Subject: A stair-climbing power wheelchair for our dealers

Hello,

We make power chairs and sell them through rehabilitation dealers. Many of their customers live or work above stairs without a lift. We want a tracked power wheelchair that drives like a normal chair on floors and pavements and takes its rider up and down stairs, with the seat kept level. We expect to sell 300 a year.

The rider may weigh up to 136 kg. On the flat we want 10 km/h and 25 km on a charge, and it must climb and park on ramps of 10°. Stairs go up to 36°, with risers of 200 mm and goings of 275 mm, at no fewer than 20 steps a minute.

Customers take the chair along in an estate car. Folded, it must fit a space 1,300 mm long, 800 mm wide and 520 mm high. The width also applies in use, for doorways. Boot hoists set the empty mass: 130 kg at most.

It lives outdoors in sun and rain, so IP45. The electrical system is 25.2 V and rated at 1,800 W. An attendant must be able to push the chair with the power off, and it must not drive while it is freed for pushing (ISO 7176-14).

Dealers do the repairs. They must be able to exchange a wheel's drive with hand tools, without opening the chair's body.

Our cost target is 6,000 euros a chair, built and tested, so that dealers can sell it at about 12,000.

We have machining, sheet-metal, welding, painting and assembly shops. Our regular suppliers do castings, forgings, extrusions, plastics, rubber, upholstery, springs, gears, heat treatment, plating, printed parts, cable sets and circuit boards.

Please send us a proposal.

Regards,
Head of product

---

## What floor and stair ask for

I calculate with a 115 kg chair and a 136 kg rider: 251 kg, or 2,460 N.

- **Stair:** the slope takes 2,460 × sin 36° = 1,450 N. Belt friction at an assumed 0.2 adds 400 N, so the belts pull 1,850 N together. Step edges lie √(200² + 275²) = 340 mm apart.
- **Ramp:** 2,460 × sin 10° plus 2% rolling resistance is 477 N.
- **First step:** a 200 mm riser stands higher than a low track can reach, so something must raise the track's end.

## Wheels and tracks under one low hull

| Question | Option | Result at the brief's limits |
|---|---|---|
| Floor drive | Tracks alone | 10 km/h is 2.8 m/s, fourteen times stair speed, from the same drive |
| | Fixed wheels, tracks that lower | The tail idler must sit 60 mm higher to meet the riser; the longer tail leaves only 40 mm of the folded length |
| | **Wheels on swinging legs** | The legs raise the tail to the step, then fold beside the hull |
| Driven wheels | Two | 477 N × 0.131 m / 2 = 31 N m each, over the hub's rated 20 |
| | **Four** | 15.6 N m each |
| Front wheels | Castors, 50 mm trail | They sweep out to 508 mm from the middle; 400 is allowed |
| | **Wheels with cross rollers** | They turn without swivelling |
| Levelling | Tilt joint alone | The seat's rear drops 83 mm, where 53 is free over the deck |
| | **Lift arm and tilt joint** | The lift raises the pivot as it leans the seat back |

On floors the rear legs go down 62° and the front ones 15°. The hull then stands about 25° nose-down, and the seat levels itself above it. For stairs the legs fold, and the chair climbs backwards, tail first.

## Belts that bridge two steps

The flat run is 768 mm, or 2.26 step spacings, so on a flight each belt bears on at least two edges. A drive needs 925 N × 0.0417 m = 39 N m; the gearmotor gives 60 rated. At 270°/s the belt runs 0.196 m/s, or 35 steps a minute.

Acetal strips carry the ground run, and the belt's inner lugs run between them. An aramid ply rated 20 kN takes the pull. The weak place is the sprocket's keyway. At the motor's 130 N m peak it sees 15.3 kN / (35 × 2 mm) = 219 MPa, about the yield of 6063-T6. Climbing asks 65 MPa, so the controller holds each drive to 80 N m, or 135 MPa. A brake's jolt escapes that limit, so the sprocket is 7075-T6, which yields near 500 MPa.

## Legs that hold without power

| Axis | Needed | Available |
|---|---|---|
| Rear leg | 363 mm lever in the driving pose | 380 N m rated: 1,047 N a wheel, 85% of the laden weight on the pair |
| Front leg | 106 mm lever | 140 N m rated: 1,320 N a wheel, all the weight on the pair |
| Seat lift | 1,600 N × 0.298 m = 477 N m, with the load over the seat pivot; about 1,240 N m with the rider standing on the footplate (estimate) | 690 N m rated; 16,500 N × 0.115 m = 1,900 N m held at rest |
| Seat tilt | About 780 N m from a rider standing on the footplate (estimate) | 2 × 11,000 N × 0.055 m = 1,210 N m held at rest |
| Legrest | 780 N m − 1,334 N × 0.149 m = 581 N m from the same rider (estimate) | 2 × 16,500 N × 0.027 m = 891 N m held at the worst angle |

Self-locking lead screws drive all of these. Lift, tilt and legrest are bought for what they hold: under a rider standing on the footplate I ask 1.5 times the load, or 1,860, 1,170 and 870 N m. Actuators that hold 12,000, 9,000 and 9,000 N would give only 1,380, 990 and 486. Each leg sits on the 22 mm hexagon of a hollow 25 mm shaft. The shaft crosses the track in two bronze bushes, because it only swings, under high load. Each wheel carrier has a coil-over spring.

The backrest folds over the seat. A self-locking gearmotor moves it through a crank and stay at each side.

## One hub drive, used four times

One hub design serves both kinds of wheel, 1,200 a year, which helps the cost target. The motor gives 0.18 N m/A through 5:1 gears at 95%, so the ramp takes 18 A of the drive board's 25. The brakes hold 4 × 5 × 5 = 100 N m, or 763 N at the tyre; the ramp pulls 427 N.

A lever on each hub frees its brake. Its switch opens first and stops all driving. A broken lead does the same.

## Processes for 300 chairs a year

| Pieces | Material | Process and what it asks |
|---|---|---|
| Hull and outer track plates, 6 mm | 6061-T6 | Laser; bearing and drive seats milled in one set-up |
| Floor, decks, track covers, 2 mm | 5052-H32 | Laser and brake; 3 mm bends, 8 on the covers |
| Rear arms, wheel carriers | 6061-T6 | Milled, open pockets |
| Leg shafts and their cranks | 42CrMo4 | Turned, or laser-cut and broached; hardened |
| Lift arm, seat frame | S355, S235 | Laser and saw, MIG; pivots reamed after welding |
| Hub shells and covers | 6061-T6 | Turned |
| Sprockets | 7075-T6 | Milled from bar; keyway broached |
| Anti-tip rollers' arms | S700MC | Laser |
| Push bar; its plates | 6061-T6 | Turned; laser |
| Slide strips, idlers | Acetal | Laser; turned |
| Belts, tyres, roller treads | Natural rubber | Pressed and cured |
| Rims; roller cores | A356; A380 | Gravity cast; die-cast, 7,200 cores a year |
| Centre cover, back shell, hoods | ASA | Vacuum formed, drafted |
| Wheel caps; mudguards | ASA; PP | Injection moulded; mudguards hot-stamped with their warning |
| Control pod's shells, sensor mounts | PA12 | Sintered, no tool |

Aluminium in hull and legs keeps the mass down. Steel stays where welds and small pivots carry the rider.

Motors, gear sets, brakes, actuators, dampers, bearings, sensors and battery packs are bought.

## Power and cables through moving joints

Two packs give 2 × 22.4 Ah × 25.2 V = 1,129 Wh. At 1,800 W they deliver 71 A, under the 100 A main fuse. Six drive boards and the control boards lie under gasketed hoods.

Each hub's 8 mm cable passes through its leg shaft's 10 mm bore and ends in a plug at the axle. Seat leads follow the lift arm and loop round the seat pivot. There are no hoses.

## Assembly and the dealer's bench

The hull is screwed together first, then leg shafts, actuators and track drives go in. Belts are laid on from the side before the outer plates close. Decks, seat and backrest follow, then the legs from outside.

A hub comes off its carrier with four M6 screws and one plug. The same screws hold the mudguard's stay.

## Check against the brief

- **Rider, 136 kg:** to be tested; the actuator sums above hold, with half as much again in hand under a standing rider. The anti-tip rollers' arms are cut from S700MC and stay near 40% of yield if the whole laden weight tips onto them; S355 would reach over three quarters.
- **10 km/h:** met, 12.0 km/h (250 rpm on 254 mm).
- **25 km:** to be tested; 45 Wh are available per km.
- **10° ramp:** met in torque and braking straight up and down; grip to be tested, and so is parking across the slope, where the front rollers run free.
- **36° stairs:** met in torque; stability, grip and the track brakes' hold to be tested. Stability must first be worked out: as a step edge leaves the belts' front end, the next lies only 345 − 340 = 5 mm ahead of the rear leg pivots, while a load over the levelled seat's pivot falls about 110 mm ahead of them. If the laden chair's centre of mass falls ahead of that edge too, the seat must move back or the front legs must prop the chair at every step.
- **Level seat on stairs:** met at a steady 36°, with 20° of the lift's 38° added to the seat's own 16°; missed as the chair tips over the first and last edge, since the lift moves at 3°/s. Its 20° take almost 7 s, so the legs must catch the chair at each edge and let it down at the seat's pace; their reach has to be worked out.
- **20 steps a minute:** 35 at the drive's rated speed; to be tested laden.
- **Folded size and width:** met, 1,150 × 713 × 456 mm.
- **130 kg:** met by my sum of the pieces, about 115.6 kg; what is still missing from the model must fit into the 14 kg left.
- **25.2 V, 1,800 W:** met, 71 A.
- **IP45:** to be tested.
- **Pushing and drive lockout:** met on the wheels, by levers, switches and a push bar behind the back's top, about 1 m above the floor; missed while the chair stands on its tracks, which can't be freed; to be tested to ISO 7176-14. The bar lets an attendant hold a freed chair on gentle slopes, where the bare backrest gives no grip, and it folds down with the back. Each mudguard is hot-stamped with a warning not to free the chair on ramps, as 10° pull 427 N, more than an attendant can hold. The leg actuators need a hand crank to set the wheels down, on a level floor and only until the belts clear it, as the seat can't level itself without power; the crank's effort and access have to be worked out.
- **Hub exchange:** met, four screws and a plug; six more screws move the old rim to the new hub, or twelve the front rollers.
- **6,000 euros:** not costed; the common hub, formed covers and untooled pod shells serve it.

Trade-offs, and what they leave open:

- The chair has no vehicle tie-downs, so nobody may ride in it in a car. Even empty it needs lashing eyes on the hull for the boot, a need still missed: their place and crash load have to be worked out.
- The track brakes have no hand release, as a freed chair would run away on a stair. But if the power fails there, the rider is stranded: the tracks need a slow hand drive that can't run away, still to be worked out.
- A 50 mm drop at full load asks about 11 kN of a rear actuator that pushes 8 and holds 18 (estimate, to be tested).
- The two actuator boards are alike, and a swapped motor lead would move the wrong axis, in our shop or at a dealer's. Coding pins key each of the eight motor plugs to its own socket. They are set by hand, so each axis is still jogged at final test.

The model that follows has no proven balance on a flight, no legs proven to catch the chair at a stair's first and last edges, no hand crank, no hand drive for the tracks and no lashing eyes yet. All five bear on someone's safety or on pushing, so I won't release it until they are in.

design.py (build123d, millimetres) builds the pieces and their assembly, and ends with product, the parts list, where each made piece names the folder of its shop programs. Part 1 of 6:

FILE: design.py
"""Stair-climbing power wheelchair: two tracks, four driven wheels on four driven legs, and a lifting, tilting, folding seat."""

import math
from collections import defaultdict
from contextlib import contextmanager
from functools import cache

from build123d import *


def polar(radius, angle, origin=(0, 0)):
    return origin[0] + radius * math.cos(math.radians(angle)), origin[1] + radius * math.sin(math.radians(angle))


def aim(a, b):
    return math.degrees(math.atan2(b[1] - a[1], b[0] - a[0]))


def carried(point, origin, angle):
    """A link's own point, seen from the chair's side; a corner radius stays with it."""
    return (*polar(point[1], angle + 90, polar(point[0], angle, origin)), *point[2:])


def own(point, origin, angle):
    """A point of the side view in a link's own frame."""
    return carried((point[0] - origin[0], point[1] - origin[1], *point[2:]), (0, 0), -angle)


# Pairs are (forward, up) from the floor under the rear leg pivots, or from a link's own pivot; a third number is a corner radius.
# Sizes that end in _W are distances from the chair's middle plane.
RIGHT, LEFT = -1, 1
PLATE, SHEET = 6, 2
PLAY = 0.04  # comes off a shaft that runs
ZINC_PLAY = 0.07  # comes off a plated pin
GRIP = 0.04  # goes onto a shaft that is pressed in; twice as much from 30 up
RING_GRIP = 0.01  # comes off a ball bearing's seat
BUSH_FLANGE = {1: 1, 2: 2, 4: 2}  # of stock bushes to ISO 3547 and ISO 4379, by their wall
SHIM, END_PLAY = 0.8, 0.2  # a side; shims of 0 to 1.6 are chosen at assembly, and take up the scatter of welds and paint

# Tracks
SPROCKET = (345, 56)
HEEL, TAIL = (-423, 56), (-577, 140)
TAIL_ANGLE, TAIL_LENGTH = aim(HEEL, TAIL), math.dist(HEEL, TAIL)
TAIL_RISE = 180 - TAIL_ANGLE
IDLER_R, SNUB_R, IDLER_WIDE = 39, 25, 56
BELT_THICK, CLEAT_PITCH, CLEAT_HIGH, CLEAT_ROOT, CLEAT_TIP, FIRST_CLEAT = 8, 26, 9, 12, 3, 339
BELT_W, BELT_WIDE, CORD, CORD_PLY = 149, 60, 2.7, (58, 1.2)
LUG_HIGH, LUG_ROOT, LUG_TIP, LUG_WIDE, SPROCKET_TEETH = 9, 16, 10, 34, 10  # the sprocket's pitch at the cords is the belt's
SNUB_BEND = SNUB_R + CLEAT_HIGH + BELT_THICK
SNUB = polar((IDLER_R + SNUB_BEND) / math.cos(math.radians(TAIL_RISE / 2)), TAIL_ANGLE / 2, HEEL)
HULL_W, OUTER_W, STRIP = 140, 212, 15
TRACK_GAP = OUTER_W - HULL_W - PLATE
COVER_W = OUTER_W + PLATE
DECK, BELLY = 116, 20


def tail(along, above, *radius):
    """A point of the raised tail, from the heel idler."""
    return carried((along, -above, *radius), HEEL, TAIL_ANGLE)


def heel(above, *radius):
    """Where a line at that height over the idlers' centres turns up into the tail."""
    return tail(above * math.tan(math.radians(TAIL_RISE / 2)), above, *radius)


COVER_HOLES, COVER_HOLE_D = [(-54, 54), (40, 40)], 18
SPACERS = [(-335, 42), (-195, 42), COVER_HOLES[0], (100, 42), (215, 42)]
TAIL_SPACERS = [tail(62, -16), tail(112, -16)]
SPACER_D, SPACER_END = 18, 14
COVER_SCREWS = [(-400, 90), (-300, 90), (232, 96)]
COVER_BEND, COVER_NOTCH = 8, 54
TAIL_PLATE, TAIL_PLATE_SCREW, TAIL_PLATE_SINK = (107, 52, 4), tail(74, 3), 3
TAIL_PLATE_BORDER = (4, 2)  # a step round its edge: width and height
TENSION_SLOT, AXLE_D, PLASTIC_GRIP = 14, 12, 0.07
KEEPER_SCREWS = [polar(20, angle, SPROCKET) for angle in (90, 270)]  # their washers keep the outer bearing in
DRIVE_SHAFT_D, DRIVE_SEAT_D, KEY, SPROCKET_KEY = 15, 17, 5, 40
GEARBOX, GEARBOX_W, GEARBOX_PILOT, GEARBOX_WHEEL, GEARMOTOR_LONG, MOUNT_D, MOUNT_PILOT, MOUNT_PCD = (64, 62), 14, (36, 3), (52, 16), 212, 60, 38, 50

# Hull, all of it
NOSE, NOSE_CHAMFER, TAIL_END, TAIL_TOP, SHEET_BEND = 394, 20, 202, 50, 3
BAR, BAR_SCREW_W = (20, 12), 110
NOSE_BAR, TAIL_BAR = (NOSE - SHEET - BAR[1] / 2, 53), tail(TAIL_END - SHEET - BAR[1] / 2, 26)
FLOOR_BARS = [(x, BELLY + SHEET + BAR[1] / 2) for x in (-404, -150)]
DECK_BARS = [(x, DECK - SHEET - BAR[1] / 2) for x in (-307, 58, 190, -392)]
BARS = [*((p, 0) for p in FLOOR_BARS + DECK_BARS), (NOSE_BAR, 90), (TAIL_BAR, TAIL_ANGLE - 90)]
DRAINS, DRAIN_D = [(x, y) for x in (-420, -230, 0, 200, 355) for y in (-46, 46)], 6
SHELF_FROM, SHELF_NECK = -10, (46, 99)
HULL_INSIDE = 2 * HULL_W - 1
PACK, PACK_AT, PACK_W, PACK_SCREWS = (160, 126, 76), 95, 76, (-55, 55)
DRIVE_BOARD, MAIN_BOARD, ACTUATOR_BOARD, BOARD_THICK, BOARD_INSET, STANDOFF = (54, 80), (70, 90), (70, 110), 1.6, 4.5, 6
DRIVE_HOOD_X, DRIVE_HOOD, HOOD_WALL, HOOD_FLANGE, HOOD_DRAFT, GASKET = -325, (118, 252, 36), 2, 9.5, 4, (3, 2)  # the gasket free, and on the standoffs
DRIVE_BOARDS, GAP_PAD, GAP_PAD_X = [(DRIVE_HOOD_X + x, y) for x in (-28, 28) for y in (-82, 0, 82)], (12, 44, 7), -7.5  # the pad is squeezed by a seventh
CONTROL_HOOD, CONTROL_HOOD_HIGH, CONTROL_HOOD_BROW = [(-0.5, 89), (74, 89), (74, 120), (154, 120)], 62, 18
ENTRY_X, ENTRY_W, ENTRY_WAY, ENTRY_PLATE = (12.5, 21.5, 30.5, 39.5), (54, 63, 72, 81), 5.2, 36
MAIN_BOARD_AT, ACTUATOR_BOARDS = (39, 0), [(114, -60), (114, 60)]
CONTACTOR, FUSE_BOX, SPEAKER = (42, 40, 36), (176, 24, 20), (42, 30, 16)
FLOOR_UNITS = {"Contactor": (CONTACTOR, (-100, 48), 0), "Fuse box": (FUSE_BOX, (-180, 0), 90), "Speaker": (SPEAKER, (-100, -48), 0)}
DRIVE_PLUGS = {"minus": (-3.5, -31.5), "plus": (8.5, -31.5), "motor": (3, 0), "bus in": (-9, 35.5), "bus out": (5, 35.5)}
MOTOR_CABLE, BUS_CABLE, BUS_CHAIN = 8, 4, (4, 5, 2, 1, 0, 3)
POWER_CABLE, PACK_CABLE, MAIN_CABLE, XT60_PITCH = 4, 6.5, 8, 7.2  # single cores of 4, 10 and 16 mm2
ACTUATOR_PLUGS = {"power": (-26, 0), "motor 1": (-27, -37.5), "motor 2": (-27, -12.5), "motor 3": (-27, 12.5), "motor 4": (-27, 37.5),
                  "angle 1": (12, -34), "angle 2": (12, 34), "bus in": (19, -34), "bus out": (19, 34)}
MAIN_PLUGS = {"power": (-29, -31), "pod": (-29, -18), "rear lidar": (-29, -1.5), "radar": (-29, 13), "coil": (-29, 25), "rear bus": (29, 29), "inhibit": (-21, 33),
              "speaker": (29, -31), "front lidar": (29, -17), "step sensor": (29, 0), "front bus": (29, 14.5)}
HALL_PLUG, POD_PLUGS = (23.5, 0), {"lead": (-19, -6), "joystick": (-19, 9), "screen": (19, -6), "stop": (19, 10)}
SENSOR, SENSOR_SCREWS, SENSOR_W = (60, 30, 16), 40, 66
FRONT_LIDAR_Z, REAR_SENSORS_ABOVE, LEAD_HOLE, SEAT_LEAD_HOLE = 74, 1, 10, 26
# On its wheels the hull stands 26 degrees nose-down. The front lidar then looks 4 degrees down, and the rear sensors 9; on level tracks their wide fields still take in the floor.
FRONT_AIM, REAR_AIM, FRONT_SEAT = 22, -35, (11, 2)
# A mount's side view is given as (out, up) from its wall.
NOSE_WEDGE, TAIL_CRADLE = [(0, -14), (17.5, -14), (5, 16.8), (0, 16.8)], [(-8.5, -25), (3, -25), (3, -15), (15.5, 7.7), (12.4, 14), (-19.5, -1.9)]
CRADLE_WINDOW, MOUNT_WIDE, MOUNT_EAR, MOUNT_SCREW_W, MOUNT_FLOOR = (-25.3, 8.2), 66, (10, 16, 9.5), 38.5, 4
SOCKET_ABOVE, SOCKET_HOLE, SOCKET_FLANGE, SOCKET_SCREWS, SOCKET_MOUTH, SOCKET_DEEP = -11, 24, (26, 31, 3), [(-9.5, 12), (9.5, -12)], (15.8, 19.4, 15), 27  # XLR, D size
TETHER_AT, TETHER_HOLE = 20, 4

# Centre cover
HUMP = [(-300, 0), (-297, 41), (51, 132), (183, 1)]
HUMP_W, HUMP_DRAFT, HUMP_EDGE, HUMP_PEAK_R, HUMP_WALL, HUMP_FLANGE, HUMP_LEDGE = 156, 4, 18, 70, 3, 16, (6, 22, 10)
WELL_FRONT, WELL_W, SADDLE = -18, 92, 24

# Legs
REAR_PIVOT = (0, 53)
FRONT_PIVOT = (276, 60)
REAR_RANGE, FRONT_RANGE, REAR_TRAVEL, FRONT_TRAVEL = (-5, 70), (-15, 80), (0, 15), (0, 10)  # the legs and their springs
DRIVING = 62  # the rear legs' angle on the floor
LEG_SHAFT_D, LEG_HEX, LEG_BORE, LEG_HOUSING, LEG_WAIST, LEG_SPIGOT, HOUSING_PCD, END_PCD = 25, 22, 10, 58, 40, 36, 48, 17
LEG_BUSH, LEG_SEAL, HOUSING_FLANGE, CABLE_SLEEVE = (30, 20), (32, 4), 14, 6
ACTUATOR_W, CRANK_THICK, CRANK_EYE, PIN_D, CLEVIS = 118, 15, 11, 10, 28
CRANK_W = ACTUATOR_W - CRANK_THICK / 2
REAR_CRANK, FRONT_CRANK, REAR_CRANK_HUB, FRONT_CRANK_HUB = 68, 40, 21, 19
REAR_ANCHOR, FRONT_ANCHOR, TIE_TUBE, TAIL_EYE = (-266, 76), (58, 64), (20, 1.5), 43
REAR_ACTUATOR, FRONT_ACTUATOR = (182, 154), (148, 120)  # case from its pin, and rod
ENCODER_R, ENCODER_ANGLE, ENCODER_SCREWS = 33, 215, 14
ARM_W, ARM_CHEEK, ARM_GAP, ARM_THICK, ARM_SINK, HEX_LONG = 223, 10, 28, 55, 7, 28
ARM_ANGLE, KNEE_AT, ARM_EYE, ARM_CHAMFER, ARM_CAP = 131, 160, (249, -15), 5, 42
ARM_OUTLINE = [(-34, -34, 34), (254, -34, 8), (271, -15, 10), (250, 2, 12), (226, -13, 20), (194, -12, 12), (192, 6, 20), (168, 34, 30),
               (114, 34, 7), (106, 27, 7), (42, 27, 7), (34, 34, 7), (-34, 34, 34)]
ARM_STEP, ARM_SCREWS, CABLE_WAY = 112, [(x, y) for x in (48, 96) for y in (-20, 15)], 12
KNEE = polar(KNEE_AT, ARM_ANGLE, REAR_PIVOT)
KNEE_PIN, DAMPER_PIN, PIN_FLOOR, DAMPER_FORK, DAMPER_EYE, STUD_SEAT = 16, 8, 2, 24, 20, 14
CARRIER_W, CARRIER_THICK, CARRIER_WEB, CARRIER_R, CARRIER_HEAD = 234, 26, 8.5, 29, 36
KNEE_FLANGE, LEVER_FLANGE, FLANGE_PROUD = 24, 47, (ARM_GAP - CARRIER_THICK) / 2 - END_PLAY  # the bushes' flanges lie in faced seats
CARRIER_ANGLE, CARRIER_LONG, HORN = 178, 251, (214, -71)
REAR_AXLE = polar(CARRIER_LONG, CARRIER_ANGLE, KNEE)
DAMPER_W, HORN_THICK, HORN_R = 243, 12, 11
REAR_DAMPER = (carried(ARM_EYE, REAR_PIVOT, ARM_ANGLE), carried(HORN, KNEE, CARRIER_ANGLE))
REAR_DAMPER_LONG, FRONT_DAMPER_LONG, SPRING_SEAT, SEAT_D = math.dist(*REAR_DAMPER), 125, 23, 35
# A rear wheel has 58 of travel, from 440 N to 1700 N on its buffer: a rider of 75 to 136 kg rides on the coil, and a drop of 50 at full load asks 11 kN of the leg's actuator.
SPRING_WIRE = "oil-tempered silicon-chromium wire EN 10270-2 VDSiCr, 1750 MPa"  # all four coils are shot-peened
REAR_SPRING = (35, 7, 7, 7.5)  # outside, wire, coils, preload; the damper's collar adds up to 3 more
FRONT_SPRING = (33, 6, 5, 2)  # 0.3 to 2 kN
BUFFER_D, REAR_BUFFER, FRONT_BUFFER, BUFFER_GAP = 18, 28, 20, 6  # the buffer on the rod takes the stroke beyond that gap
SPIGOT_LONG, COLLAR_NOTCHES = 4, 6
FRONT_AXLE = (355, 131)
LEVER_ANGLE, LEVER_LONG, LEVER_HUB, FRONT_DAMPER_ANGLE = 127, 77, 35, 50
LEVER_TIP = polar(LEVER_LONG, LEVER_ANGLE, FRONT_PIVOT)
FRONT_DAMPER = (LEVER_TIP, polar(FRONT_DAMPER_LONG, FRONT_DAMPER_ANGLE, LEVER_TIP))
FRONT_ANGLE, FRONT_LONG = aim(FRONT_PIVOT, FRONT_AXLE), math.dist(FRONT_PIVOT, FRONT_AXLE)
REAR_CRANK_ANGLE, FRONT_CRANK_ANGLE, FRONT_SHAFT_ANGLE = ARM_ANGLE - 60, LEVER_ANGLE + 15, LEVER_ANGLE + 60
FRONT_LEAD = (271, 126)  # where the hub's cable comes back through the stay
STAY_W, STAY = CARRIER_W + CARRIER_THICK, 5
GUARD_R, GUARD_INSIDE, GUARD_WIDE, GUARD_ARC, GUARD_WALL = 147, 116, 84, 129, 3
GUARD_SCREW_R, GUARD_SCREWS, REAR_GUARD, FRONT_GUARD = 128, (-56, -32, 32, 56), 38.5, 137.5
TIP_ROLLER, STAY_LUG, SMALL_ROLLER, SMALL_ROLLER_LONG = (-160, 60), (-100, 116), (50, 16), 20

# Hub drive, along its axle from the carrier, all of it
HUB_W = STAY_W + STAY
AXLE_FLANGE, AXLE_PCD, AXLE_PILOT, AXLE_SEAT, AXLE_HEX, AXLE_BORE = (45, 14), 34, 20, 20, 13, 9
AXLE_LEAD_Z, AXLE_LEAD_D, LEAD_WAY, BRAKE_LEAD_Z, BRAKE_LEAD_D = 50.2, 7.5, 6.6, 16.5, 3.5
HUB_SOCKET, PLUG_LONG, PLUG_LEG, PLUG_W = (16, 12), 19, (11, 22), CARRIER_W + 5.8
SHELL_D, SHELL_BORE, SHELL_MOUTH, SHELL_FROM, SHELL_FLANGE, FLANGE_Z, SHELL_PCD, WHEEL_PCD = 114, 108, 124, 14, 136, (48, 56), 116, 126
STATOR, STATOR_Z, STATOR_TEETH, STATOR_WEB, ROTOR_D, ROTOR_Z, MAGNET_Z = (68, 96), (42, 57), 27, (39.2, 46), (97, 102, 106), (31.5, 63.5), (39.5, 57.5)
MODULE, SUN_TEETH, RING_TEETH, SUN_HEX, RING_GEAR_D, GEAR_Z, RING_SCREW_Z = 0.8, 25, 125, 20, 106, (64.5, 74), 69
HUB_RATIO = RING_TEETH // SUN_TEETH  # the planet carrier stands still
COVER_RING, COVER_GROOVE, CAP_RING, CAP_GROOVE, CAP_BORE = (105, 1.5), (15.5, 105.7, 17.5), (111, 2.5), (77, 111, 80.2), 115  # O-rings, squeezed by a fifth
CAP_LEAD_IN = (0.5, 1.4)  # out and along; it opens the cap's mouth past the O-ring
BRAKE_D, BRAKE_Z, BRAKE_DISC, BRAKE_DISC_Z, BRAKE_HEX = 84, (14, 31), 74, (26.2, 28.7), 30
RELEASE_R, RELEASE_D, RELEASE_FLATS, RELEASE_LEVER, RELEASE_SWING = 17, 6, 4.5, (70, 5, 3), 50
RELEASE_SWITCH = (8, 6, 4)
SWITCH_AT = (RELEASE_R, (RELEASE_D + RELEASE_SWITCH[1]) / 2 + 0.1, BRAKE_Z[0] + 1.2)
SWITCH_LEAD = [(RELEASE_R - 2, SWITCH_AT[1] + 2), (8, 14.5), (3.5, 14.5), (0.8, 11.5)]
HALL_BOARD, HALL_ARC, HALL_Z, HALL_SCREW_R, HALL_SCREWS = (19.5, 50.3), 130, 35.6, 27, (-50, 50)

# Wheels
TYRE_D, TYRE_WIDE, RIM_D, RIM_Z, REAR_CAP, FRONT_CAP, CAP_WALL, CAP_TOP = 262, 58, 213, (28, 86), 196, 141, 2, 91
RIM_MIDDLE, RIM_DRAFT, RIM_STOCK, RIM_BOSS, RIM_WEB, CAP_FROM, ROLLER_RECESS = 55.5, 1 / 40, 1.5, 6, (71, 76), 76.5, 7.6
OMNI_R, ROLLERS, ROLLER_R, ROLLER_LONG, ROLLER_GROOVES, GROOVE, OMNI_PHASE = 127, 12, 25.5, 59, (19, 34, 47), (2.4, 1.6), 88
ROLLER_AXIS = OMNI_R - ROLLER_R
BRACKET_WIDE, BRACKET_FACE, BRACKET_SINK, CUP, CORE_WALL, SLEEVE, SLEEVE_Z, ROLLER_PIN = 20, 17, 8, (21, 18), 2, (11, 14), (17.3, 53), 10

# Seat lift, all of it
LIFT_PIVOT, LIFT_ANCHOR, LIFT_PIN, LIFT_BRACE, LIFT_RANGE = (-358, 136), (12, 38), (-185, 163), (-262, 150), (0, 38)
LIFT_ARM_W, LIFT_ARM_THICK, LIFT_TUBE, LIFT_PIN_D, PIVOT_D, BUSH_SEAT = 26, 8, (28, 5), 12, 16, (20, 18)
LIFT_BEAM, LIFT_BEAM_SCREWS = (18, 58, 20), (27, 49)
PITCH_ANCHOR, PITCH_CRANK, PITCH_RANGE = (-322, 142), (13, -61), (0, 51)

# Seat, in its own frame at the capped pivot
SEAT_PIVOT, SEAT_ANGLE = (-72, 218), 16
RAIL, RAIL_U, RAIL_V, RAIL_W = (30, 20, 2), (-255, 160), 22, 180
CROSS_TUBES, STUB_U, RIB_W = (-240, -80), 145, 58
SEAT_RIB, RIB_ROOT_R = 8, 6  # the ribs' plate, and the radius at the root of their pitch crank
SEAT_W, PAN_V = RAIL_W + RAIL[1], RAIL_V + RAIL[0]
LUG_R, PIVOT_CAP, PAN_SCREWS = 19, 26, (-150, -30, 90)
BACK_HINGE, BACK_RANGE, PAN_REAR = (-272, 140), (0, 148), -277  # the back turns on a pin at each side, and nothing crosses the seat there
RECLINER_AT, RECLINER, RECLINER_W, RECLINER_PCD, BACK_HEX = (-317, 82), (76, 148), -14, 56, 19  # behind the seat cushion
BACK_CRANK, BACK_CRANK_ANGLE, BACK_CRANK_HUB, PINCH_R, PINCH_LUG, SLIT = 64, 82, 17, 22, (28, 11), 2
LEGREST_HINGE = (149, 2)
LEGREST_ANCHOR, LEGREST_DRIVE_W, LEVER_PIN, HINGE_PIN, RIVET_NUT = (-46, 35), 38, (16, 20), 12, (6, 10)
LAP_BELT, LAP_BELT_U = (48, 2), -192
CUSHION_W = 184

# Backrest, in its own frame at the shell's lower edge
BACK_ORIGIN, BACK_ANGLE = (-340, 354), 2.7
UPRIGHT, BACK_AXIS = 104, carried(BACK_HINGE, SEAT_PIVOT, SEAT_ANGLE)
BACK_HUB = own(BACK_AXIS, BACK_ORIGIN, BACK_ANGLE)
SHELL_LONG, SHELL_W, SHELL_TOP, SHELL_R, SHELL_CROWN, SHELL_EDGE, SHELL_WALL, SHELL_SEAM = 394, 202, (160, 64), 620, 620, 20, 3, 0.2
DOT_D, DOT_PITCH, DOT_FROM, DOT_COLUMNS, DOT_ROW_PITCH, DOT_ROWS = 4, 8, 30, 42, 19, 15
BACK_ARM_W, BACK_ARM, SPINE, BACK_STAY = 186, 12, 10, 8
STAY_END_PLAY = 0.5  # under the clips, for plate that comes thick
STAY_GRIP, BACK_BUSH = BACK_ARM + BUSH_FLANGE[1] + BACK_STAY + STAY_END_PLAY, 24
BOARD_SCREWS, SHELL_BLOCKS, SHELL_BLOCK_W = (70, 170, 274), (108, 228), 184
SPINE_SCREWS, SPINE_ACCESS, BACK_RIB, RIB_MITRE = BOARD_SCREWS[::2], 10.5, (30, 15, 2), 60
STAY_PIN, STAY_EYE, STAY_FOOT = (-8, -9), 10, own(carried(polar(BACK_CRANK, BACK_CRANK_ANGLE, RECLINER_AT), SEAT_PIVOT, SEAT_ANGLE), BACK_ORIGIN, BACK_ANGLE)
# The stays' upper eyes stand 9 off the shell's corner, so that they can turn past it
STAY_STUD, BACK_PIN, STUD_FLANGE = (10, 12), (16, 18), 1.5  # journal and pressed seat
STEM_FOOT, STEM_PEAK, HEAD_PIN, STEM_WIDE, STEM_THICK = (453, 9), (503, 66), (563, 19), 25, 5
HEAD_ANGLE, HEAD_FLAT = -55, 22
HEAD_PLATE, HEAD_WING, HEAD_SCREWS = (84, 50, 3), (76, 30), [(y, z) for y in (-25, 25) for z in (-19, 3)]
WING_SCREWS, WING_W = [(265, -17), (350, -17)], 207
PUSH_BAR_AT, PUSH_BAR_D, PUSH_PLATE = (400, 68), 22, 3  # the bar leaves room for fingers over the shell, and stays below the headrest's stem when folded

# Armrests and control pod, in the armrest's frame at its pivot
ARMREST_PIVOT, ARMREST_TILT, ARMREST_RANGE, STOP_R, STOP_D = (110, -33), 1.4, (0, 90), 18, 10
ARMREST_SPRING, ARMREST_SPRINGS = 1.5, 3  # fitted height of each disc spring, which is 1.85 when free
SEAT_WASHER = (10.1, 18)  # hardened; it lies in the beam's wall, between the screw's shoulder and the block
ARMREST_W, ARMREST_WIDE, ARMREST_WALL, ARMREST_UNDER = 216, 42, 3, -28
ARMREST_SIDE = [(-47, -28), (282, -28), (287, 16), (-22, 23)]
BEAM_SCREWS, POD_BAR_SCREWS, POD_SCREWS, POD_BAR = (-28, 30), (240, 270), (344, 358), (225, 392, 30, 8)
POD_WIDE, POD_WALL, POD_SPLIT, POD_DECK = 68, 2.5, -12, 12
POD_SIDE = [(290, -12), (455, -12), (493, 47), (484, 56), (476, 55), (397, 12), (292, 12)]
POD_RECESS, POD_BAND, POD_RELIEF = [(296, -9, 5), (378, -9, 9), (387, 7, 4), (296, 7, 3)], 15, 0.6
POD_PAD_AT, POD_PAD = (442, 6), (26, 10, 0.8)  # a raised grip on each flank, along the bumper
POD_GASKET, POD_LIP, POD_LAND = (1.5, 1), 1.5, 4.5  # the gasket free, and in its rebate; the lip outside it is the stop
POD_POSTS = [(u, y) for u in (300, 425) for y in (-22, 22)]
JOYSTICK_THREAD = 32
JOYSTICK_U, JOYSTICK_TILT, KEYS, KEY_SIZE = 323, 12, [(362, -10), (362, 10), (381, -18), (381, 0), (381, 18)], (14, 14)
POD_BOARD, POD_BOARD_AT, POD_BOARD_SCREWS = (52, 56), (374, 1), [(-21, -23), (-21, 23), (21, -23), (21, 23)]
SWITCH_HIGH, KEY_GAP = 1.5, 0.2
SCREEN, SCREEN_AT, INLINE_PLUG = (76, 54, 3), 46, (170, -37)

# Legrest and footplate, in the legrest's frame at its hinge
LEGREST_AXIS, LEGREST_ANGLE = carried(LEGREST_HINGE, SEAT_PIVOT, SEAT_ANGLE), -22
LEGREST_RANGE, LEGREST_LEVER = (-20, 50), polar(35, 138)
KNUCKLE, FOOT_PIN, FOOT_WASHER, FOOT_SPRING, FOOT_SPRINGS = 8, 8, 1, 1, 4  # each disc spring is 1.35 high when free
LEG_BEAM, LEG_BEAM_X, LEG_BEAM_Y, KNUCKLE_SCREWS, ANKLE_SCREWS = (96, 35), (24, 405), -6, (48, 114), (345, 390)
FOOT_HINGE, FOOT_ROLLER, FOOT_ANGLE, FOOT_RANGE = (456, 9), (461, -18), 129.5, (0, 62)
FOOT_STOP, FOOT_RIB, FOOT_SCREWS, FOOTPLATE = polar(28, 70), 15, (100, 220), (176, 300, 3)
FOOT_TIP, STEP_SENSOR_D, BEAM_LEAD_AT, BEAM_PLUG_PLAY = 250, 18, 122, 0.3

# Standard parts
PITCH = {3: 0.5, 4: 0.7, 5: 0.8, 6: 1, 8: 1.25, 10: 1.5, 32: 1}
CLEAR = {3: 3.4, 4: 4.5, 5: 5.5, 6: 6.6, 8: 9, 10: 11}
CAP_HEADS = {3: (5.5, 2.5), 4: (7, 3), 5: (8.5, 4), 6: (10, 5), 8: (13, 6), 10: (16, 8)}  # ISO 4762: head, key
BUTTON_HEADS = {3: (5.7, 2), 4: (7.6, 2.5), 5: (9.5, 3), 6: (10.5, 4), 8: (14, 5), 10: (17.5, 6)}  # ISO 7380
SHOULDER_HEADS = {8: (13, 5.5, 6), 10: (16, 7, 8), 12: (18, 9, 10)}  # ISO 7379: head, its height, thread
NUTS = {6: (10, 5.2, 7), 8: (13, 6.8, 9.2), 10: (16, 8.4, 11.4)}  # ISO 7040; ISO 4032 without the collar
CLIPS = {6: (12, 0.7), 8: (16, 1), 10: (20, 1.2)}  # DIN 6799, by groove: outside, thickness
BEARINGS = {6001: (12, 28, 8), 6002: (15, 32, 9), 6802: (15, 24, 5), 6804: (20, 32, 7), 6809: (45, 58, 7)}

BASE, TOP = (Align.CENTER, Align.CENTER, Align.MIN), (Align.CENTER, Align.CENTER, Align.MAX)
CUT, FLIP = Mode.SUBTRACT, Rot(180, 0, 0)


# Sketches and features that many pieces share


def tight(d):
    """The size of what is pressed into a bore of that diameter."""
    return d + (GRIP if d < 30 else 2 * GRIP)


def bearing_seat(number):
    _, d, wide = BEARINGS[number]
    return d - RING_GRIP, wide


def upward(edges):
    face = Face(Wire(edges))
    return face if face.normal_at().Z > 0 else -face


def outline(points):
    """A polygon whose corners are rounded by their third number."""
    corners = []
    for before, here, after in zip([points[-1], *points], points, [*points[1:], points[0]]):
        corner = Vector(*here[:2])
        back, on = (Vector(*before[:2]) - corner).normalized(), (Vector(*after[:2]) - corner).normalized()
        radius, half = (*here, 0)[2], math.radians(back.get_angle(on)) / 2
        reach = radius / math.tan(half)
        crown = corner + (back + on).normalized() * radius * (1 / math.sin(half) - 1) if radius else corner
        corners.append((corner + back * reach, crown, corner + on * reach))
    arcs = [Edge.make_three_point_arc(*c) for c in corners if (c[0] - c[2]).length > 1e-6]
    lines = [Edge.make_line(a[2], b[0]) for a, b in zip(corners, [*corners[1:], corners[0]]) if (a[2] - b[0]).length > 1e-6]
    return upward(arcs + lines)


def wrap(circles):
    """Lines and arcs of a band laid anticlockwise round circles (x, y, radius); it passes behind those of negative radius."""
    pairs = list(zip(circles, [*circles[1:], circles[0]]))
    normals = [aim(a, b) - math.degrees(math.acos((a[2] - b[2]) / math.dist(a[:2], b[:2]))) for a, b in pairs]
    edges = []
    for (a, b), before, after in zip(pairs, [normals[-1], *normals], normals):
        sweep = (after - before) % 360 if a[2] > 0 else -((before - after) % 360)
        if a[2]:
            edges.append(Edge.make_three_point_arc(*(polar(a[2], before + sweep * k / 2, a) for k in range(3))))
        edges.append(Edge.make_line(polar(a[2], after, a), polar(b[2], after, b)))
    return edges


def lever(*circles):
    return upward(wrap(circles))


def section(points, ease=0):
    """Half section (radius, z) of a round piece, anticlockwise; ease chamfers its square outer corners."""
    eased = []
    for before, here, after in zip([points[-1], *points], points, [*points[1:], points[0]]):
        back, on = Vector(*before[:2]) - Vector(*here[:2]), Vector(*after[:2]) - Vector(*here[:2])
        square = abs(back.dot(on)) < 1e-6 and on.cross(back).Z > 0
        if ease and square and here[0] > 0 and len(here) == 2 and min(back.length, on.length) > 2.2 * ease:
            eased += [tuple(Vector(*here) + way.normalized() * ease)[:2] for way in (back, on)]
        else:
            eased.append(here)
    return Plane.XZ * outline(eased)


def steps(outside, inside=None, ease=0.5):
    """Half section of a stepped round piece; each side is given as z, diameter, z, diameter ... z."""
    def side(sizes):
        return [(d / 2, z) for d, a, b in zip(sizes[1::2], sizes[0::2], sizes[2::2]) for z in (a, b)]

    return section(side(outside) + side(inside or (outside[0], 0, outside[-1]))[::-1], ease)


def strip(points, thickness, radius):
    """Section of a bent strip whose outer face follows the points, with its metal on their left."""
    outer, inner = [], []
    for k, here in enumerate(points):
        before, after = aim(*points[max(k - 1, 0):][:2]), aim(*points[min(k, len(points) - 2):][:2])
        turn = (after - before + 180) % 360 - 180
        radii = (0, 0) if not turn else (radius + thickness, radius) if turn > 0 else (radius, radius + thickness)
        outer.append((*here, radii[0]))
        inner.append((*polar(thickness / math.cos(math.radians(turn / 2)), before + turn / 2 + 90, here), radii[1]))
    return outline(outer + inner[::-1])


def hexagon(flats):
    return outline([polar(flats / math.sqrt(3), 60 * k) for k in range(6)])


def oblong(long, wide, radius=0):
    return outline([(x * long / 2, y * wide / 2, radius) for x, y in ((-1, -1), (1, -1), (1, 1), (-1, 1))])


def arc_slot(centre, radius, start, sweep, wide):
    with BuildSketch() as slot:
        SlotArc(Edge.make_three_point_arc(*(polar(radius, start + sweep * k / 2, centre) for k in range(3))), wide)
    return slot.sketch


def lifted(z, face):
    return Pos(0, 0, z) * face


def facing(point, way):
    return Plane(point, z_dir=way).location


def holes(points, d):
    with Locations(*points):
        Cylinder(d / 2, 600, mode=CUT)


def sunk(places, size, depth):
    """Clearance holes for ISO 10642 screws."""
    with Locations(*places):
        Cylinder(CLEAR[size] / 2, depth, align=TOP, mode=CUT)
        Cone(CLEAR[size] / 2, 1.12 * size, 1.12 * size - CLEAR[size] / 2, align=TOP, mode=CUT)


def tapped(places, size, depth):
    """Blind tapped holes; the tap drill goes three pitches deeper."""
    with Locations(*places):
        Cylinder(size / 2, depth, align=TOP, mode=CUT)
        Cylinder(round(size - PITCH[size] + 0.01, 1) / 2, depth + 3 * PITCH[size], align=TOP, mode=CUT)


def on_face(points, z, up=True):
    return [Pos(p[0], p[1], z) * (Pos() if up else FLIP) for p in points]


def ring_of(count, diameter, start=0, centre=(0, 0)):
    return [polar(diameter / 2, start + 360 * k / count, centre) for k in range(count)]


def corners(size, centre=(0, 0)):
    """A board's four screw holes."""
    return [(centre[0] + x * (size[0] / 2 - BOARD_INSET), centre[1] + y * (size[1] / 2 - BOARD_INSET)) for x in (-1, 1) for y in (-1, 1)]


def other_hand(piece):
    with BuildPart() as left:
        add(piece)
        mirror(about=Plane.XZ, mode=Mode.REPLACE)
    return left.part


# Standard parts


@cache
def make_cap_screw(size, long):
    head, key = CAP_HEADS[size]
    with BuildPart() as screw:
        revolve(steps((-long, size, 0, head, size), ease=size / 12), Axis.Z)
        extrude(lifted(size, hexagon(key)), -0.55 * size, mode=CUT)
    return screw.part


@cache
def make_button_screw(size, long):
    (head, key), high = BUTTON_HEADS[size], 0.55 * size
    with BuildPart() as screw:
        revolve(section([(0, -long), (0.4 * size, -long), (size / 2, size / 10 - long), (size / 2, 0), (head / 2, 0), (head / 2, 0.15 * high),
                         (0.36 * head, 0.75 * high, size / 2), (0.6 * key, high), (0, high)]), Axis.Z)
        extrude(lifted(high, hexagon(key)), -0.6 * high, mode=CUT)
    return screw.part


@cache
def make_sunk_screw(size, long):
    with BuildPart() as screw:
        revolve(section([(0, -long), (0.4 * size, -long), (size / 2, size / 10 - long), (size / 2, -0.62 * size), (1.12 * size, 0), (0, 0)]), Axis.Z)
        extrude(hexagon(BUTTON_HEADS[size][1]), -0.4 * size, mode=CUT)
    return screw.part


@cache
def make_set_screw(size, long):
    with BuildPart() as screw:
        revolve(steps((-long, size, 0)), Axis.Z)
        extrude(hexagon(size / 2), -0.6 * size, mode=CUT)
    return screw.part


@cache
def make_tapping_screw(long):
    with BuildPart() as screw:
        revolve(section([(0, -long), (0.3, -long), (1.45, 2.3 - long), (1.45, 0), (2.75, 0), (2.75, 2.4, 1.2), (0, 2.4)]), Axis.Z)
        with Locations(Pos(0, 0, 2.4), Pos(0, 0, 2.4) * Rot(0, 0, 90)):
            Box(2.8, 0.7, 1.4, align=TOP, mode=CUT)
    return screw.part


@cache
def make_shoulder_screw(d, long, thread):
    head, high, size = SHOULDER_HEADS[d]
    with BuildPart() as screw:
        revolve(steps((-long - thread, size, -long, d - PLAY, 0, head, high), ease=0.3), Axis.Z)
        extrude(lifted(high, hexagon(d / 2)), -0.6 * high, mode=CUT)
    return screw.part


@cache
def make_lock_nut(size):
    flats, high, over_all = NUTS[size]
    with BuildPart() as nut:
        extrude(hexagon(flats), high)
        Cylinder(0.46 * flats, over_all, align=BASE)
        Hole(size / 2)
    return nut.part


@cache
def make_nut(size, flats, high):
    with BuildPart() as nut:
        extrude(hexagon(flats), high)
        Hole(size / 2)
    return nut.part


@cache
def make_o_ring(bore, cord):
    with BuildPart() as ring:
        Torus((bore + cord) / 2, cord / 2)
    return ring.part


@cache
def make_disc_spring(bore, d, thick, high):
    """DIN 2093, as fitted."""
    with BuildPart() as disc:
        revolve(section([(bore / 2, high - thick), (d / 2 - 1, 0), (d / 2, 0), (d / 2, thick), (bore / 2 + 1, high), (bore / 2, high)]), Axis.Z)
    return disc.part


@cache
def make_ring(bore, d, long):
    """Washers, spacers and seals."""
    with BuildPart() as ring:
        revolve(steps((0, d, long), (0, bore, long), ease=0), Axis.Z)
    return ring.part


@cache
def make_grommet(hole):
    """Its waist is squeezed in the hole."""
    with BuildPart() as grommet:
        revolve(steps((-1.5, hole + 3, 0, hole + 0.6, SHEET, hole + 3, SHEET + 1.5), (-1.5, hole - 3, SHEET + 1.5), ease=0), Axis.Z)
    return grommet.part


@cache
def make_insert():
    with BuildPart() as insert:
        revolve(steps((-8, 6, 0), (-8, 5, 0), ease=0), Axis.Z)
    return insert.part


@cache
def make_dowel(d, long):
    with BuildPart() as dowel:
        revolve(steps((0, d + 0.015, long)), Axis.Z)  # ISO 8734, m6
    return dowel.part


@cache
def make_e_clip(groove):
    d, thick = CLIPS[groove]
    with BuildPart() as clip:
        Cylinder(d / 2, thick, align=BASE)
        Hole(groove / 2)
        extrude(outline([(0, -0.41 * groove), (d, -0.41 * groove), (d, 0.41 * groove), (0, 0.41 * groove)]), thick, mode=CUT)
    return clip.part


@cache
def make_bush(bore, d, long, flange):
    """Flanged plain bearing of that length over all; the flange lies above z = 0."""
    thick = BUSH_FLANGE[(d - bore) / 2]
    with BuildPart() as bush:
        revolve(steps((thick - long, tight(d), 0, flange, thick), (thick - long, bore + PLAY, thick), ease=0), Axis.Z)
    return bush.part


@cache
def make_inner_ring(number):
    bore, d, wide = BEARINGS[number]
    with BuildPart() as ring:
        revolve(steps((0, bore + 0.32 * (d - bore), wide), (0, bore, wide), ease=0), Axis.Z)
    return ring.part


@cache
def make_outer_ring(number):
    bore, d, wide = BEARINGS[number]
    seal, land = (bore + 0.32 * (d - bore)) / 2 + 0.1, (d - 0.25 * (d - bore)) / 2
    with BuildPart() as ring:
        revolve(section([(seal, 0.3), (land, 0.3), (land, 0), (d / 2, 0), (d / 2, wide), (land, wide), (land, wide - 0.3), (seal, wide - 0.3)]), Axis.Z)
    return ring.part


@cache
def make_key(long):
    with BuildPart() as key:  # DIN 6885 A
        extrude(oblong(long, KEY, KEY / 2), KEY)
    return key.part


# Hull. Plates lie in the side view with z outward; bent sheets lie as in the chair.

FLOOR_LINE = [tail(TAIL_END, 40), tail(TAIL_END, BELLY - HEEL[1]), heel(BELLY - HEEL[1]), (NOSE - NOSE_CHAMFER, BELLY), (NOSE, BELLY + NOSE_CHAMFER), (NOSE, 63)]
FRONT_DECK_LINE = [(NOSE + SHEET, 45), (NOSE + SHEET, 94), (330, DECK), (SHELF_FROM, DECK)]
LID_CORNER = tail((DECK + SHEET - HEEL[1] - TAIL_TOP * math.cos(math.radians(TAIL_RISE))) / math.sin(math.radians(TAIL_RISE)), TAIL_TOP)
LID_LINE = [(DECK_BARS[3][0] + BAR[0] / 2, DECK + SHEET), LID_CORNER, tail(TAIL_END + SHEET, TAIL_TOP), tail(TAIL_END + SHEET, 14)]
PIVOTS = (REAR_PIVOT, FRONT_PIVOT)
MOUNT_SCREWS = ring_of(4, MOUNT_PCD, 45, SPROCKET)
HOUSING_SCREWS = [p for pivot in PIVOTS for p in ring_of(3, HOUSING_PCD, 90, pivot)]
BEAM_ENDS = [(LIFT_ANCHOR[0] + x, LIFT_ANCHOR[1]) for x in LIFT_BEAM_SCREWS]
NOSE_WAY, TAIL_WAY = Vector(1, 0, 0), Vector(polar(1, TAIL_ANGLE)[0], 0, polar(1, TAIL_ANGLE)[1])
TAIL_UP = Vector(TAIL_WAY.Z, 0, -TAIL_WAY.X)


def spot(point, y=0):
    return Vector(point[0], y, point[1])


def level(point, angle):
    """In the middle plane, with z up and x tipped up by the angle."""
    return Pos(spot(point)) * Rot(0, -angle, 0)


def on_tail_wall(y, above=REAR_SENSORS_ABOVE):
    """With z outward and y up the wall."""
    return Plane(spot(tail(TAIL_END, above), y), x_dir=(0, -1, 0), z_dir=TAIL_WAY).location


def bar_screws(bar, way, out):
    return [facing(spot(bar, side * BAR_SCREW_W) + Vector(way) * (BAR[1] / 2 + out), way) for side in (RIGHT, LEFT)]


def encoder_screws(pivot):
    return [carried((ENCODER_R, y * ENCODER_SCREWS / 2), pivot, ENCODER_ANGLE) for y in (-1, 1)]


def pack_place(side):
    return Plane(spot(tail(PACK_AT, BELLY + SHEET - HEEL[1]), side * PACK_W), x_dir=TAIL_WAY, z_dir=TAIL_UP).location


NOSE_PLACE = Plane((NOSE + SHEET, 0, FRONT_LIDAR_Z), x_dir=(0, 1, 0), z_dir=NOSE_WAY).location
SENSOR_PLACES, SOCKET_PLACE = [on_tail_wall(side * SENSOR_W) for side in (RIGHT, LEFT)], on_tail_wall(0, SOCKET_ABOVE)
ON_WEDGE, ON_CRADLE = Pos(0, *FRONT_SEAT[::-1]) * Rot(-FRONT_AIM, 0, 0), Rot(TAIL_RISE - REAR_AIM, 0, 0)
MOUNT_SCREWS_AT = ring_of(2, 2 * MOUNT_SCREW_W)


def ears(size, centre=(0, 0), turn=0):
    return ring_of(2, size[0] + 14, turn, centre)


def tension_slot():
    return outline([tail(t, n * (AXLE_D / 2 + 0.1), r) for t, n, r in ((TAIL_LENGTH - TENSION_SLOT, -1, 3), (230, -1, 0), (230, 1, 0), (TAIL_LENGTH - TENSION_SLOT, 1, 3))])


def pierce(places, d):
    """Holes through one wall of a bent sheet."""
    with Locations(*places):
        Cylinder(d / 2, 4 * SHEET, mode=CUT)


@cache
def make_hull_plate():
    under = BELLY - HEEL[1]
    with BuildPart() as plate:
        extrude(outline([heel(under, 36), (NOSE - NOSE_CHAMFER, BELLY, 6), (NOSE + SHEET, BELLY + NOSE_CHAMFER + SHEET, 6), (NOSE + SHEET, 94, 6), (330, DECK, 10), (-322, DECK, 8), (-344, 156, 14), (-420, 156, 14),
                         tail(44, TAIL_TOP, 8), tail(TAIL_END + SHEET, TAIL_TOP, 6), tail(TAIL_END + SHEET, under, 6)]), PLATE)
        extrude(tension_slot(), PLATE, mode=CUT)
        holes(PIVOTS, LEG_SPIGOT)
        holes([SPROCKET], MOUNT_PILOT)
        holes([REAR_ANCHOR, FRONT_ANCHOR, LIFT_PIVOT], PIVOT_D)
        sunk(on_face(BEAM_ENDS, PLATE), 8, PLATE)
        sunk(on_face(HOUSING_SCREWS, 0, up=False), 5, PLATE)
        holes([p for pivot in PIVOTS for p in encoder_screws(pivot)], 3)
        sunk(on_face([p for p, _ in BARS] + MOUNT_SCREWS, PLATE), 5, PLATE)
        sunk(on_face([*SPACERS, *TAIL_SPACERS, HEEL, SNUB], 0, up=False), 6, PLATE)
    return plate.part


@cache
def make_cross_bar():
    with BuildPart() as bar:
        Box(*BAR, 2 * HULL_W)
        tapped([facing((0, 0, end * HULL_W), (0, 0, end)) for end in (-1, 1)], 5, 13)
        holes([facing((0, 0, end * BAR_SCREW_W), (0, 1, 0)) for end in (-1, 1)], 5)
    return bar.part


DRIVE_STANDOFFS = [p for centre in DRIVE_BOARDS for p in corners(DRIVE_BOARD, centre)]
HOOD_SCREW_OUT = 5.5
DRIVE_HOOD_SCREWS = [(DRIVE_HOOD_X + end * x, y * side) for end in (-1, 1) for side in (RIGHT, LEFT)
                     for x, y in ((DRIVE_HOOD[0] / 2 + HOOD_SCREW_OUT, 36), (DRIVE_HOOD[0] / 2 + HOOD_SCREW_OUT, 108), (30, DRIVE_HOOD[1] / 2 + HOOD_SCREW_OUT))]

@cache
def make_floor_pan():
    with BuildPart() as pan:
        extrude(Plane.XZ * strip(FLOOR_LINE, SHEET, SHEET_BEND), HULL_INSIDE / 2, both=True)
        pierce([*(p for bar in FLOOR_BARS for p in bar_screws(bar, (0, 0, -1), 0)), *bar_screws(NOSE_BAR, NOSE_WAY, 0), *bar_screws(TAIL_BAR, TAIL_WAY, 0)], CLEAR[5])
        pierce([pack_place(side) * Pos(x, 0) for side in (RIGHT, LEFT) for x in PACK_SCREWS], CLEAR[5])
        pierce([(*p, BELLY) for p in DRIVE_STANDOFFS + DRIVE_HOOD_SCREWS], 4.2)
        pierce([(*p, BELLY) for unit in FLOOR_UNITS.values() for p in ears(*unit)], CLEAR[4])
        pierce([place * Pos(*p) for place in SENSOR_PLACES for p in MOUNT_SCREWS_AT] + [SOCKET_PLACE * Pos(*p) for p in SOCKET_SCREWS], CLEAR[3])
        for place in SENSOR_PLACES:
            extrude(place * Pos(0, sum(CRADLE_WINDOW) / 2) * oblong(MOUNT_WIDE + 0.8, CRADLE_WINDOW[1] - CRADLE_WINDOW[0], 0.3), 2 * SHEET, both=True, mode=CUT)
        pierce([(*p, BELLY) for p in DRAINS], DRAIN_D)
        pierce([SOCKET_PLACE], SOCKET_HOLE)
        pierce([SOCKET_PLACE * Pos(0, TETHER_AT)], TETHER_HOLE)
    return pan.part


SHELF_BOARDS = [("Main board", MAIN_BOARD, MAIN_BOARD_AT), *(("Actuator board", ACTUATOR_BOARD, centre) for centre in ACTUATOR_BOARDS)]
SHELF_STANDOFFS = [p for _, size, centre in SHELF_BOARDS for p in corners(size, centre)]
CONTROL_HOOD_SCREWS = [(x, side * y) for side in (RIGHT, LEFT) for x, y in (
    *((CONTROL_HOOD[0][0] - HOOD_SCREW_OUT + 0.5, y) for y in (28, 78)), (40, CONTROL_HOOD[0][1] + HOOD_SCREW_OUT - 0.5),
    *((x, CONTROL_HOOD[3][1] + HOOD_SCREW_OUT) for x in (82, 140)), *((CONTROL_HOOD[3][0] + HOOD_SCREW_OUT, y) for y in (34, 100)))]
SEAT_LEAD = (-332, 12)
ENTRY_AT = ((ENTRY_X[0] + ENTRY_X[-1]) / 2, (ENTRY_W[0] + ENTRY_W[-1]) / 2)


@cache
def make_front_deck():
    with BuildPart() as deck:
        extrude(Plane.XZ * strip(FRONT_DECK_LINE, SHEET, SHEET_BEND), HULL_INSIDE / 2, both=True)
        for side in (RIGHT, LEFT):  # room for the rear cranks
            extrude(lifted(DECK, outline([(SHELF_FROM, side * SHELF_NECK[1]), (SHELF_NECK[0], side * SHELF_NECK[1], 5), (SHELF_NECK[0], side * 150), (SHELF_FROM, side * 150)])), -SHEET, mode=CUT)
        pierce([*(p for bar in DECK_BARS[1:3] for p in bar_screws(bar, (0, 0, 1), 0)), *bar_screws(NOSE_BAR, NOSE_WAY, SHEET)], CLEAR[5])
        pierce([(*p, DECK) for p in SHELF_STANDOFFS + CONTROL_HOOD_SCREWS], 4.2)
        pierce([NOSE_PLACE * Pos(*p) for p in MOUNT_SCREWS_AT], CLEAR[3])
        pierce([NOSE_PLACE], LEAD_HOLE)
        for side in (RIGHT, LEFT):
            extrude(Pos(ENTRY_AT[0], side * ENTRY_AT[1], DECK) * oblong(ENTRY_PLATE, ENTRY_PLATE, 4), -SHEET, mode=CUT)
    return deck.part


@cache
def make_rear_deck():
    front, rear = DECK_BARS[0][0], DECK_BARS[3][0]
    with BuildPart() as deck:
        extrude(Pos((front + rear) / 2, 0) * oblong(front - rear + BAR[0], HULL_INSIDE, 2), SHEET)
        holes([(x, side * BAR_SCREW_W) for x in (front, rear) for side in (RIGHT, LEFT)], CLEAR[5])
        holes([SEAT_LEAD], SEAT_LEAD_HOLE)
    return deck.part


@cache
def make_battery_lid():
    with BuildPart() as lid:
        extrude(Plane.XZ * strip(LID_LINE, SHEET, SHEET_BEND), HULL_INSIDE / 2, both=True)
        pierce([*bar_screws(DECK_BARS[3], (0, 0, 1), SHEET), *bar_screws(TAIL_BAR, TAIL_WAY, SHEET)], CLEAR[5])
    return lid.part


# Sealed hoods over the boards. Each stands on z = 0, above its gasket.

DRIVE_HOOD_Z, CONTROL_HOOD_Z = BELLY + SHEET + GASKET[1], DECK + GASKET[1]
HOOD_SLOPE = level((145, CONTROL_HOOD[3][0] + CONTROL_HOOD_BROW - 145), -45)


def drive_plug(board, name):
    return DRIVE_BOARDS[board][0] + DRIVE_PLUGS[name][0], DRIVE_BOARDS[board][1] + DRIVE_PLUGS[name][1]


# Each supply core stands on its stud in an upright ring lug, 23 high in all, and rises straight through a grommet of its own, of the bus cable's size.
DRIVE_HOOD_WAYS = {MOTOR_CABLE: [drive_plug(k, "motor") for k in BUS_CHAIN],
                   BUS_CABLE: [*(drive_plug(k, pole) for k in BUS_CHAIN for pole in ("minus", "plus")), drive_plug(BUS_CHAIN[0], "bus in"), drive_plug(BUS_CHAIN[-1], "bus out")]}


def drive_hood_plan(inset):
    return Pos(DRIVE_HOOD_X, 0) * oblong(DRIVE_HOOD[0] - 2 * inset, DRIVE_HOOD[1] - 2 * inset, 9 - inset)


def control_hood_plan(inset):
    ways = ((1, -1, 11 - inset), (1, -1, 19 + inset), (1, -1, 11 - inset), (-1, -1, 11 - inset))
    half = [(x + u * inset, y + v * inset, max(r, 0)) for (x, y), (u, v, r) in zip(CONTROL_HOOD, ways)]
    return outline([*((x, -y, r) for x, y, r in half), *half[::-1]])


def drive_hood_body(inset):
    with BuildPart() as body:
        extrude(drive_hood_plan(inset), DRIVE_HOOD[2] - inset, taper=HOOD_DRAFT)
        fillet(body.edges().group_by(Axis.Z)[-1], 5 - inset)
    return body.part


def control_hood_body(inset):
    """Its front slopes under the centre cover."""
    with BuildPart() as body:
        extrude(control_hood_plan(inset), CONTROL_HOOD_HIGH - inset, taper=HOOD_DRAFT)
        split(bisect_by=Plane(HOOD_SLOPE).offset(-inset), keep=Keep.BOTTOM)
        fillet([edge for edge in body.edges() if edge.bounding_box().min.Z > 1], 5 - inset)
    return body.part


def hood_features(plan, outer, inner, screws):
    extrude(plan(-HOOD_FLANGE), HOOD_WALL)
    add(outer)
    add(inner, mode=CUT)
    holes(screws, CLEAR[3])


@cache
def make_drive_hood():
    outer, inner = drive_hood_body(0), drive_hood_body(HOOD_WALL)
    with BuildPart() as hood:
        hood_features(drive_hood_plan, outer, inner, DRIVE_HOOD_SCREWS)
        for d, points in DRIVE_HOOD_WAYS.items():
            holes(points, d + 3)
    return hood.part


@cache
def make_control_hood():
    outer, inner = control_hood_body(0), control_hood_body(HOOD_WALL)
    with BuildPart() as hood:
        hood_features(control_hood_plan, outer, inner, CONTROL_HOOD_SCREWS)
    return hood.part


@cache
def make_gasket(plan, screws):
    with BuildPart() as gasket:
        extrude(plan(-HOOD_FLANGE), GASKET[0])
        extrude(plan(HOOD_WALL), GASKET[0], mode=CUT)
        holes(screws, 4.5)
    return gasket.part


@cache
def make_entry_plate():
    """A membrane in each way closes round its cable."""
    with BuildPart() as plate:
        for z in (-1.5, SHEET):
            extrude(lifted(z, oblong(ENTRY_PLATE + 2, ENTRY_PLATE + 2, 5)), 1.5)
        extrude(oblong(ENTRY_PLATE, ENTRY_PLATE, 4), SHEET)
        holes([(x - ENTRY_AT[0], w - ENTRY_AT[1]) for x in ENTRY_X for w in ENTRY_W], ENTRY_WAY)
    return plate.part


def hump(inset):
    """The centre cover's outer body, or with an inset its hollow."""
    def moved(a, b):
        return [polar(inset, aim(a, b) - 90, p) for p in (a, b)]

    def meet(first, second):
        (a, b), (c, d) = first, second
        share = ((c[0] - a[0]) * (d[1] - c[1]) - (c[1] - a[1]) * (d[0] - c[0])) / ((b[0] - a[0]) * (d[1] - c[1]) - (b[1] - a[1]) * (d[0] - c[0]))
        return a[0] + share * (b[0] - a[0]), a[1] + share * (b[1] - a[1])

    ground = [(0, 0), (1, 0)]
    lines = [ground, *(moved(a, b) for a, b in zip(HUMP, HUMP[1:])), ground]
    side = [(*meet(a, b), r and r - inset) for a, b, r in zip(lines, lines[1:], (0, HUMP_EDGE + 4, HUMP_PEAK_R, 0))]
    wide, high = HUMP_W - inset, 140
    narrow = wide - high * math.tan(math.radians(HUMP_DRAFT))
    profile, (out, top, edge) = Plane.XZ * outline([(side[0][0] - 2.2, -30), *side[1:3], (side[3][0] + 30.2, -30)]), HUMP_LEDGE
    with BuildPart() as ledge:  # it runs along the foot of both flanks
        extrude(Plane.XZ * outline([(side[0][0] + 14 - 2.2, -30), (side[0][0] + 14 + 1.4, top - inset, edge - inset), (side[3][0] - top + inset - 3, top - inset, edge - inset), (side[3][0] + 27, -30)]), HUMP_W + 20, both=True)
        extrude(Plane.YZ * outline([(-wide - out - 2.1, -30), (wide + out + 2.1, -30), (narrow + out, high), (-narrow - out, high)]), 400, both=True, mode=Mode.INTERSECT)
        fillet([e for e in ledge.edges() if abs(e.center().Y) > 100 and e.center().Z > -29], edge - 1 - inset)
    with BuildPart() as body:
        extrude(profile, HUMP_W + 10, both=True)
        extrude(Plane.YZ * outline([(-wide - 2.1, -30), (wide + 2.1, -30), (narrow, high), (-narrow, high)]), 400, both=True, mode=Mode.INTERSECT)
        fillet([e for e in body.edges() if abs(e.center().Y) > 100 and e.center().Z > -29], HUMP_EDGE - inset)
        add(ledge.part)
        split(bisect_by=Plane.XY)
    return body.part


@cache
def make_centre_cover():
    long = HUMP[3][0] - HUMP[0][0]
    with BuildPart() as cover:
        add(hump(0))
        extrude(Pos(HUMP[0][0] + long / 2, 0) * oblong(long + 2 * HUMP_FLANGE, 2 * (HUMP_W + HUMP_FLANGE)), HUMP_WALL)
        add(hump(HUMP_WALL), mode=CUT)
        extrude(outline([(-330, -WELL_W), (WELL_FRONT, -WELL_W, 30), (WELL_FRONT, WELL_W, 30), (-330, WELL_W)]), 140, mode=CUT)
        extrude(Pos(SEAT_PIVOT[0], 0, SEAT_PIVOT[1] - DECK - SADDLE / 2) * oblong(SADDLE, 4 * HUMP_W), 60, mode=CUT)
        holes([(x, side * BAR_SCREW_W) for x in HUMP_SCREWS for side in (RIGHT, LEFT)], CLEAR[5])
    return cover.part


HUMP_SCREWS = (DECK_BARS[0][0], DECK_BARS[2][0])


# Tracks


def belt_line(out):
    return wrap([(*SPROCKET, IDLER_R + out), (*SNUB, -SNUB_BEND + out), (*TAIL, IDLER_R + out), (*HEEL, IDLER_R + out)])


@cache
def belt_teeth():
    """Place and heading of each cleat on the belt's cords."""
    edges = belt_line(CORD)
    length = sum(edge.length for edge in edges)
    count, teeth = int(length / CLEAT_PITCH), []
    for k in range(count):
        run = (k * length / count + FIRST_CLEAT - SPROCKET[0]) % length
        for edge in edges:
            if run <= edge.length:
                break
            run -= edge.length
        point, way = edge @ (run / edge.length), edge % (run / edge.length)
        teeth.append(((point.X, point.Y), aim((0, 0), (way.X, way.Y))))
    return teeth


@cache
def make_belt_cords():
    """The endless ply that carries the belt's pull; it stands on the floor of the mould."""
    wide, thick = CORD_PLY
    with BuildPart() as ply:
        with BuildSketch(Plane.XY.offset(-BELT_WIDE / 2)):
            add(upward(belt_line(CORD + thick / 2)))
            add(upward(belt_line(CORD - thick / 2)), mode=CUT)
        extrude(amount=wide)
    return ply.part


@cache
def make_belt():
    """Rubber of 85 Shore A."""
    # A nylon fabric on the mould's core faces the lugs
    with BuildPart() as belt:
        add(belt_body())
        add(make_belt_cords(), mode=CUT)
    return belt.part


def belt_body():
    back = CORD - BELT_THICK
    cleat = [(-CLEAT_ROOT / 2 - 0.5, back + 1), (-CLEAT_TIP / 2, back - CLEAT_HIGH), (CLEAT_TIP / 2, back - CLEAT_HIGH), (CLEAT_ROOT / 2 + 0.5, back + 1)]
    lug = [(-LUG_ROOT / 2 - 0.5, CORD - 1.5), (LUG_ROOT / 2 + 0.5, CORD - 1.5), (LUG_TIP / 2, CORD + LUG_HIGH), (-LUG_TIP / 2, CORD + LUG_HIGH)]
    with BuildPart() as belt:
        with BuildSketch():
            add([upward(belt_line(BELT_THICK)), *(outline([carried(p, *tooth) for p in cleat]) for tooth in belt_teeth())])
            add(upward(belt_line(0)), mode=CUT)
        extrude(amount=BELT_WIDE / 2, both=True)
        with BuildSketch():
            add([outline([carried(p, *tooth) for p in lug]) for tooth in belt_teeth()])
        extrude(amount=LUG_WIDE / 2, both=True)
    return belt.part


def sprocket_section():
    root, mouth, floor = IDLER_R - LUG_HIGH - 0.5, LUG_ROOT / 2 + 1.5, LUG_TIP / 2 + 0.8
    gap = outline([(IDLER_R + 1, -mouth), (IDLER_R + 1, mouth), (root, floor, 1), (root, -floor, 1)])
    with BuildSketch() as teeth:
        Circle(IDLER_R)
        with PolarLocations(0, SPROCKET_TEETH):
            add(gap, mode=CUT)
    return teeth.sketch


@cache
def make_sprocket():
    with BuildPart() as sprocket:
        extrude(sprocket_section(), IDLER_WIDE)
        Hole(DRIVE_SEAT_D / 2)
        with Locations((DRIVE_SEAT_D / 2 - 1.6, 0)):
            Box(8, KEY, IDLER_WIDE, align=BASE, mode=CUT)
        with Locations(facing((0, 0, IDLER_WIDE / 2), (-1, 0, 0))):
            Cylinder(3, 24, align=BASE, mode=CUT)
            with Locations((0, 0, 24)):
                Cylinder(CLEAR[6] / 2, IDLER_R, align=BASE, mode=CUT)
    return sprocket.part


OUTER_BEARING_W = COVER_W - BEARINGS[6002][2]
DRIVE_KEYS = (GEARBOX_W + GEARBOX[1] / 2, BELT_W + BELT_WIDE / 2)
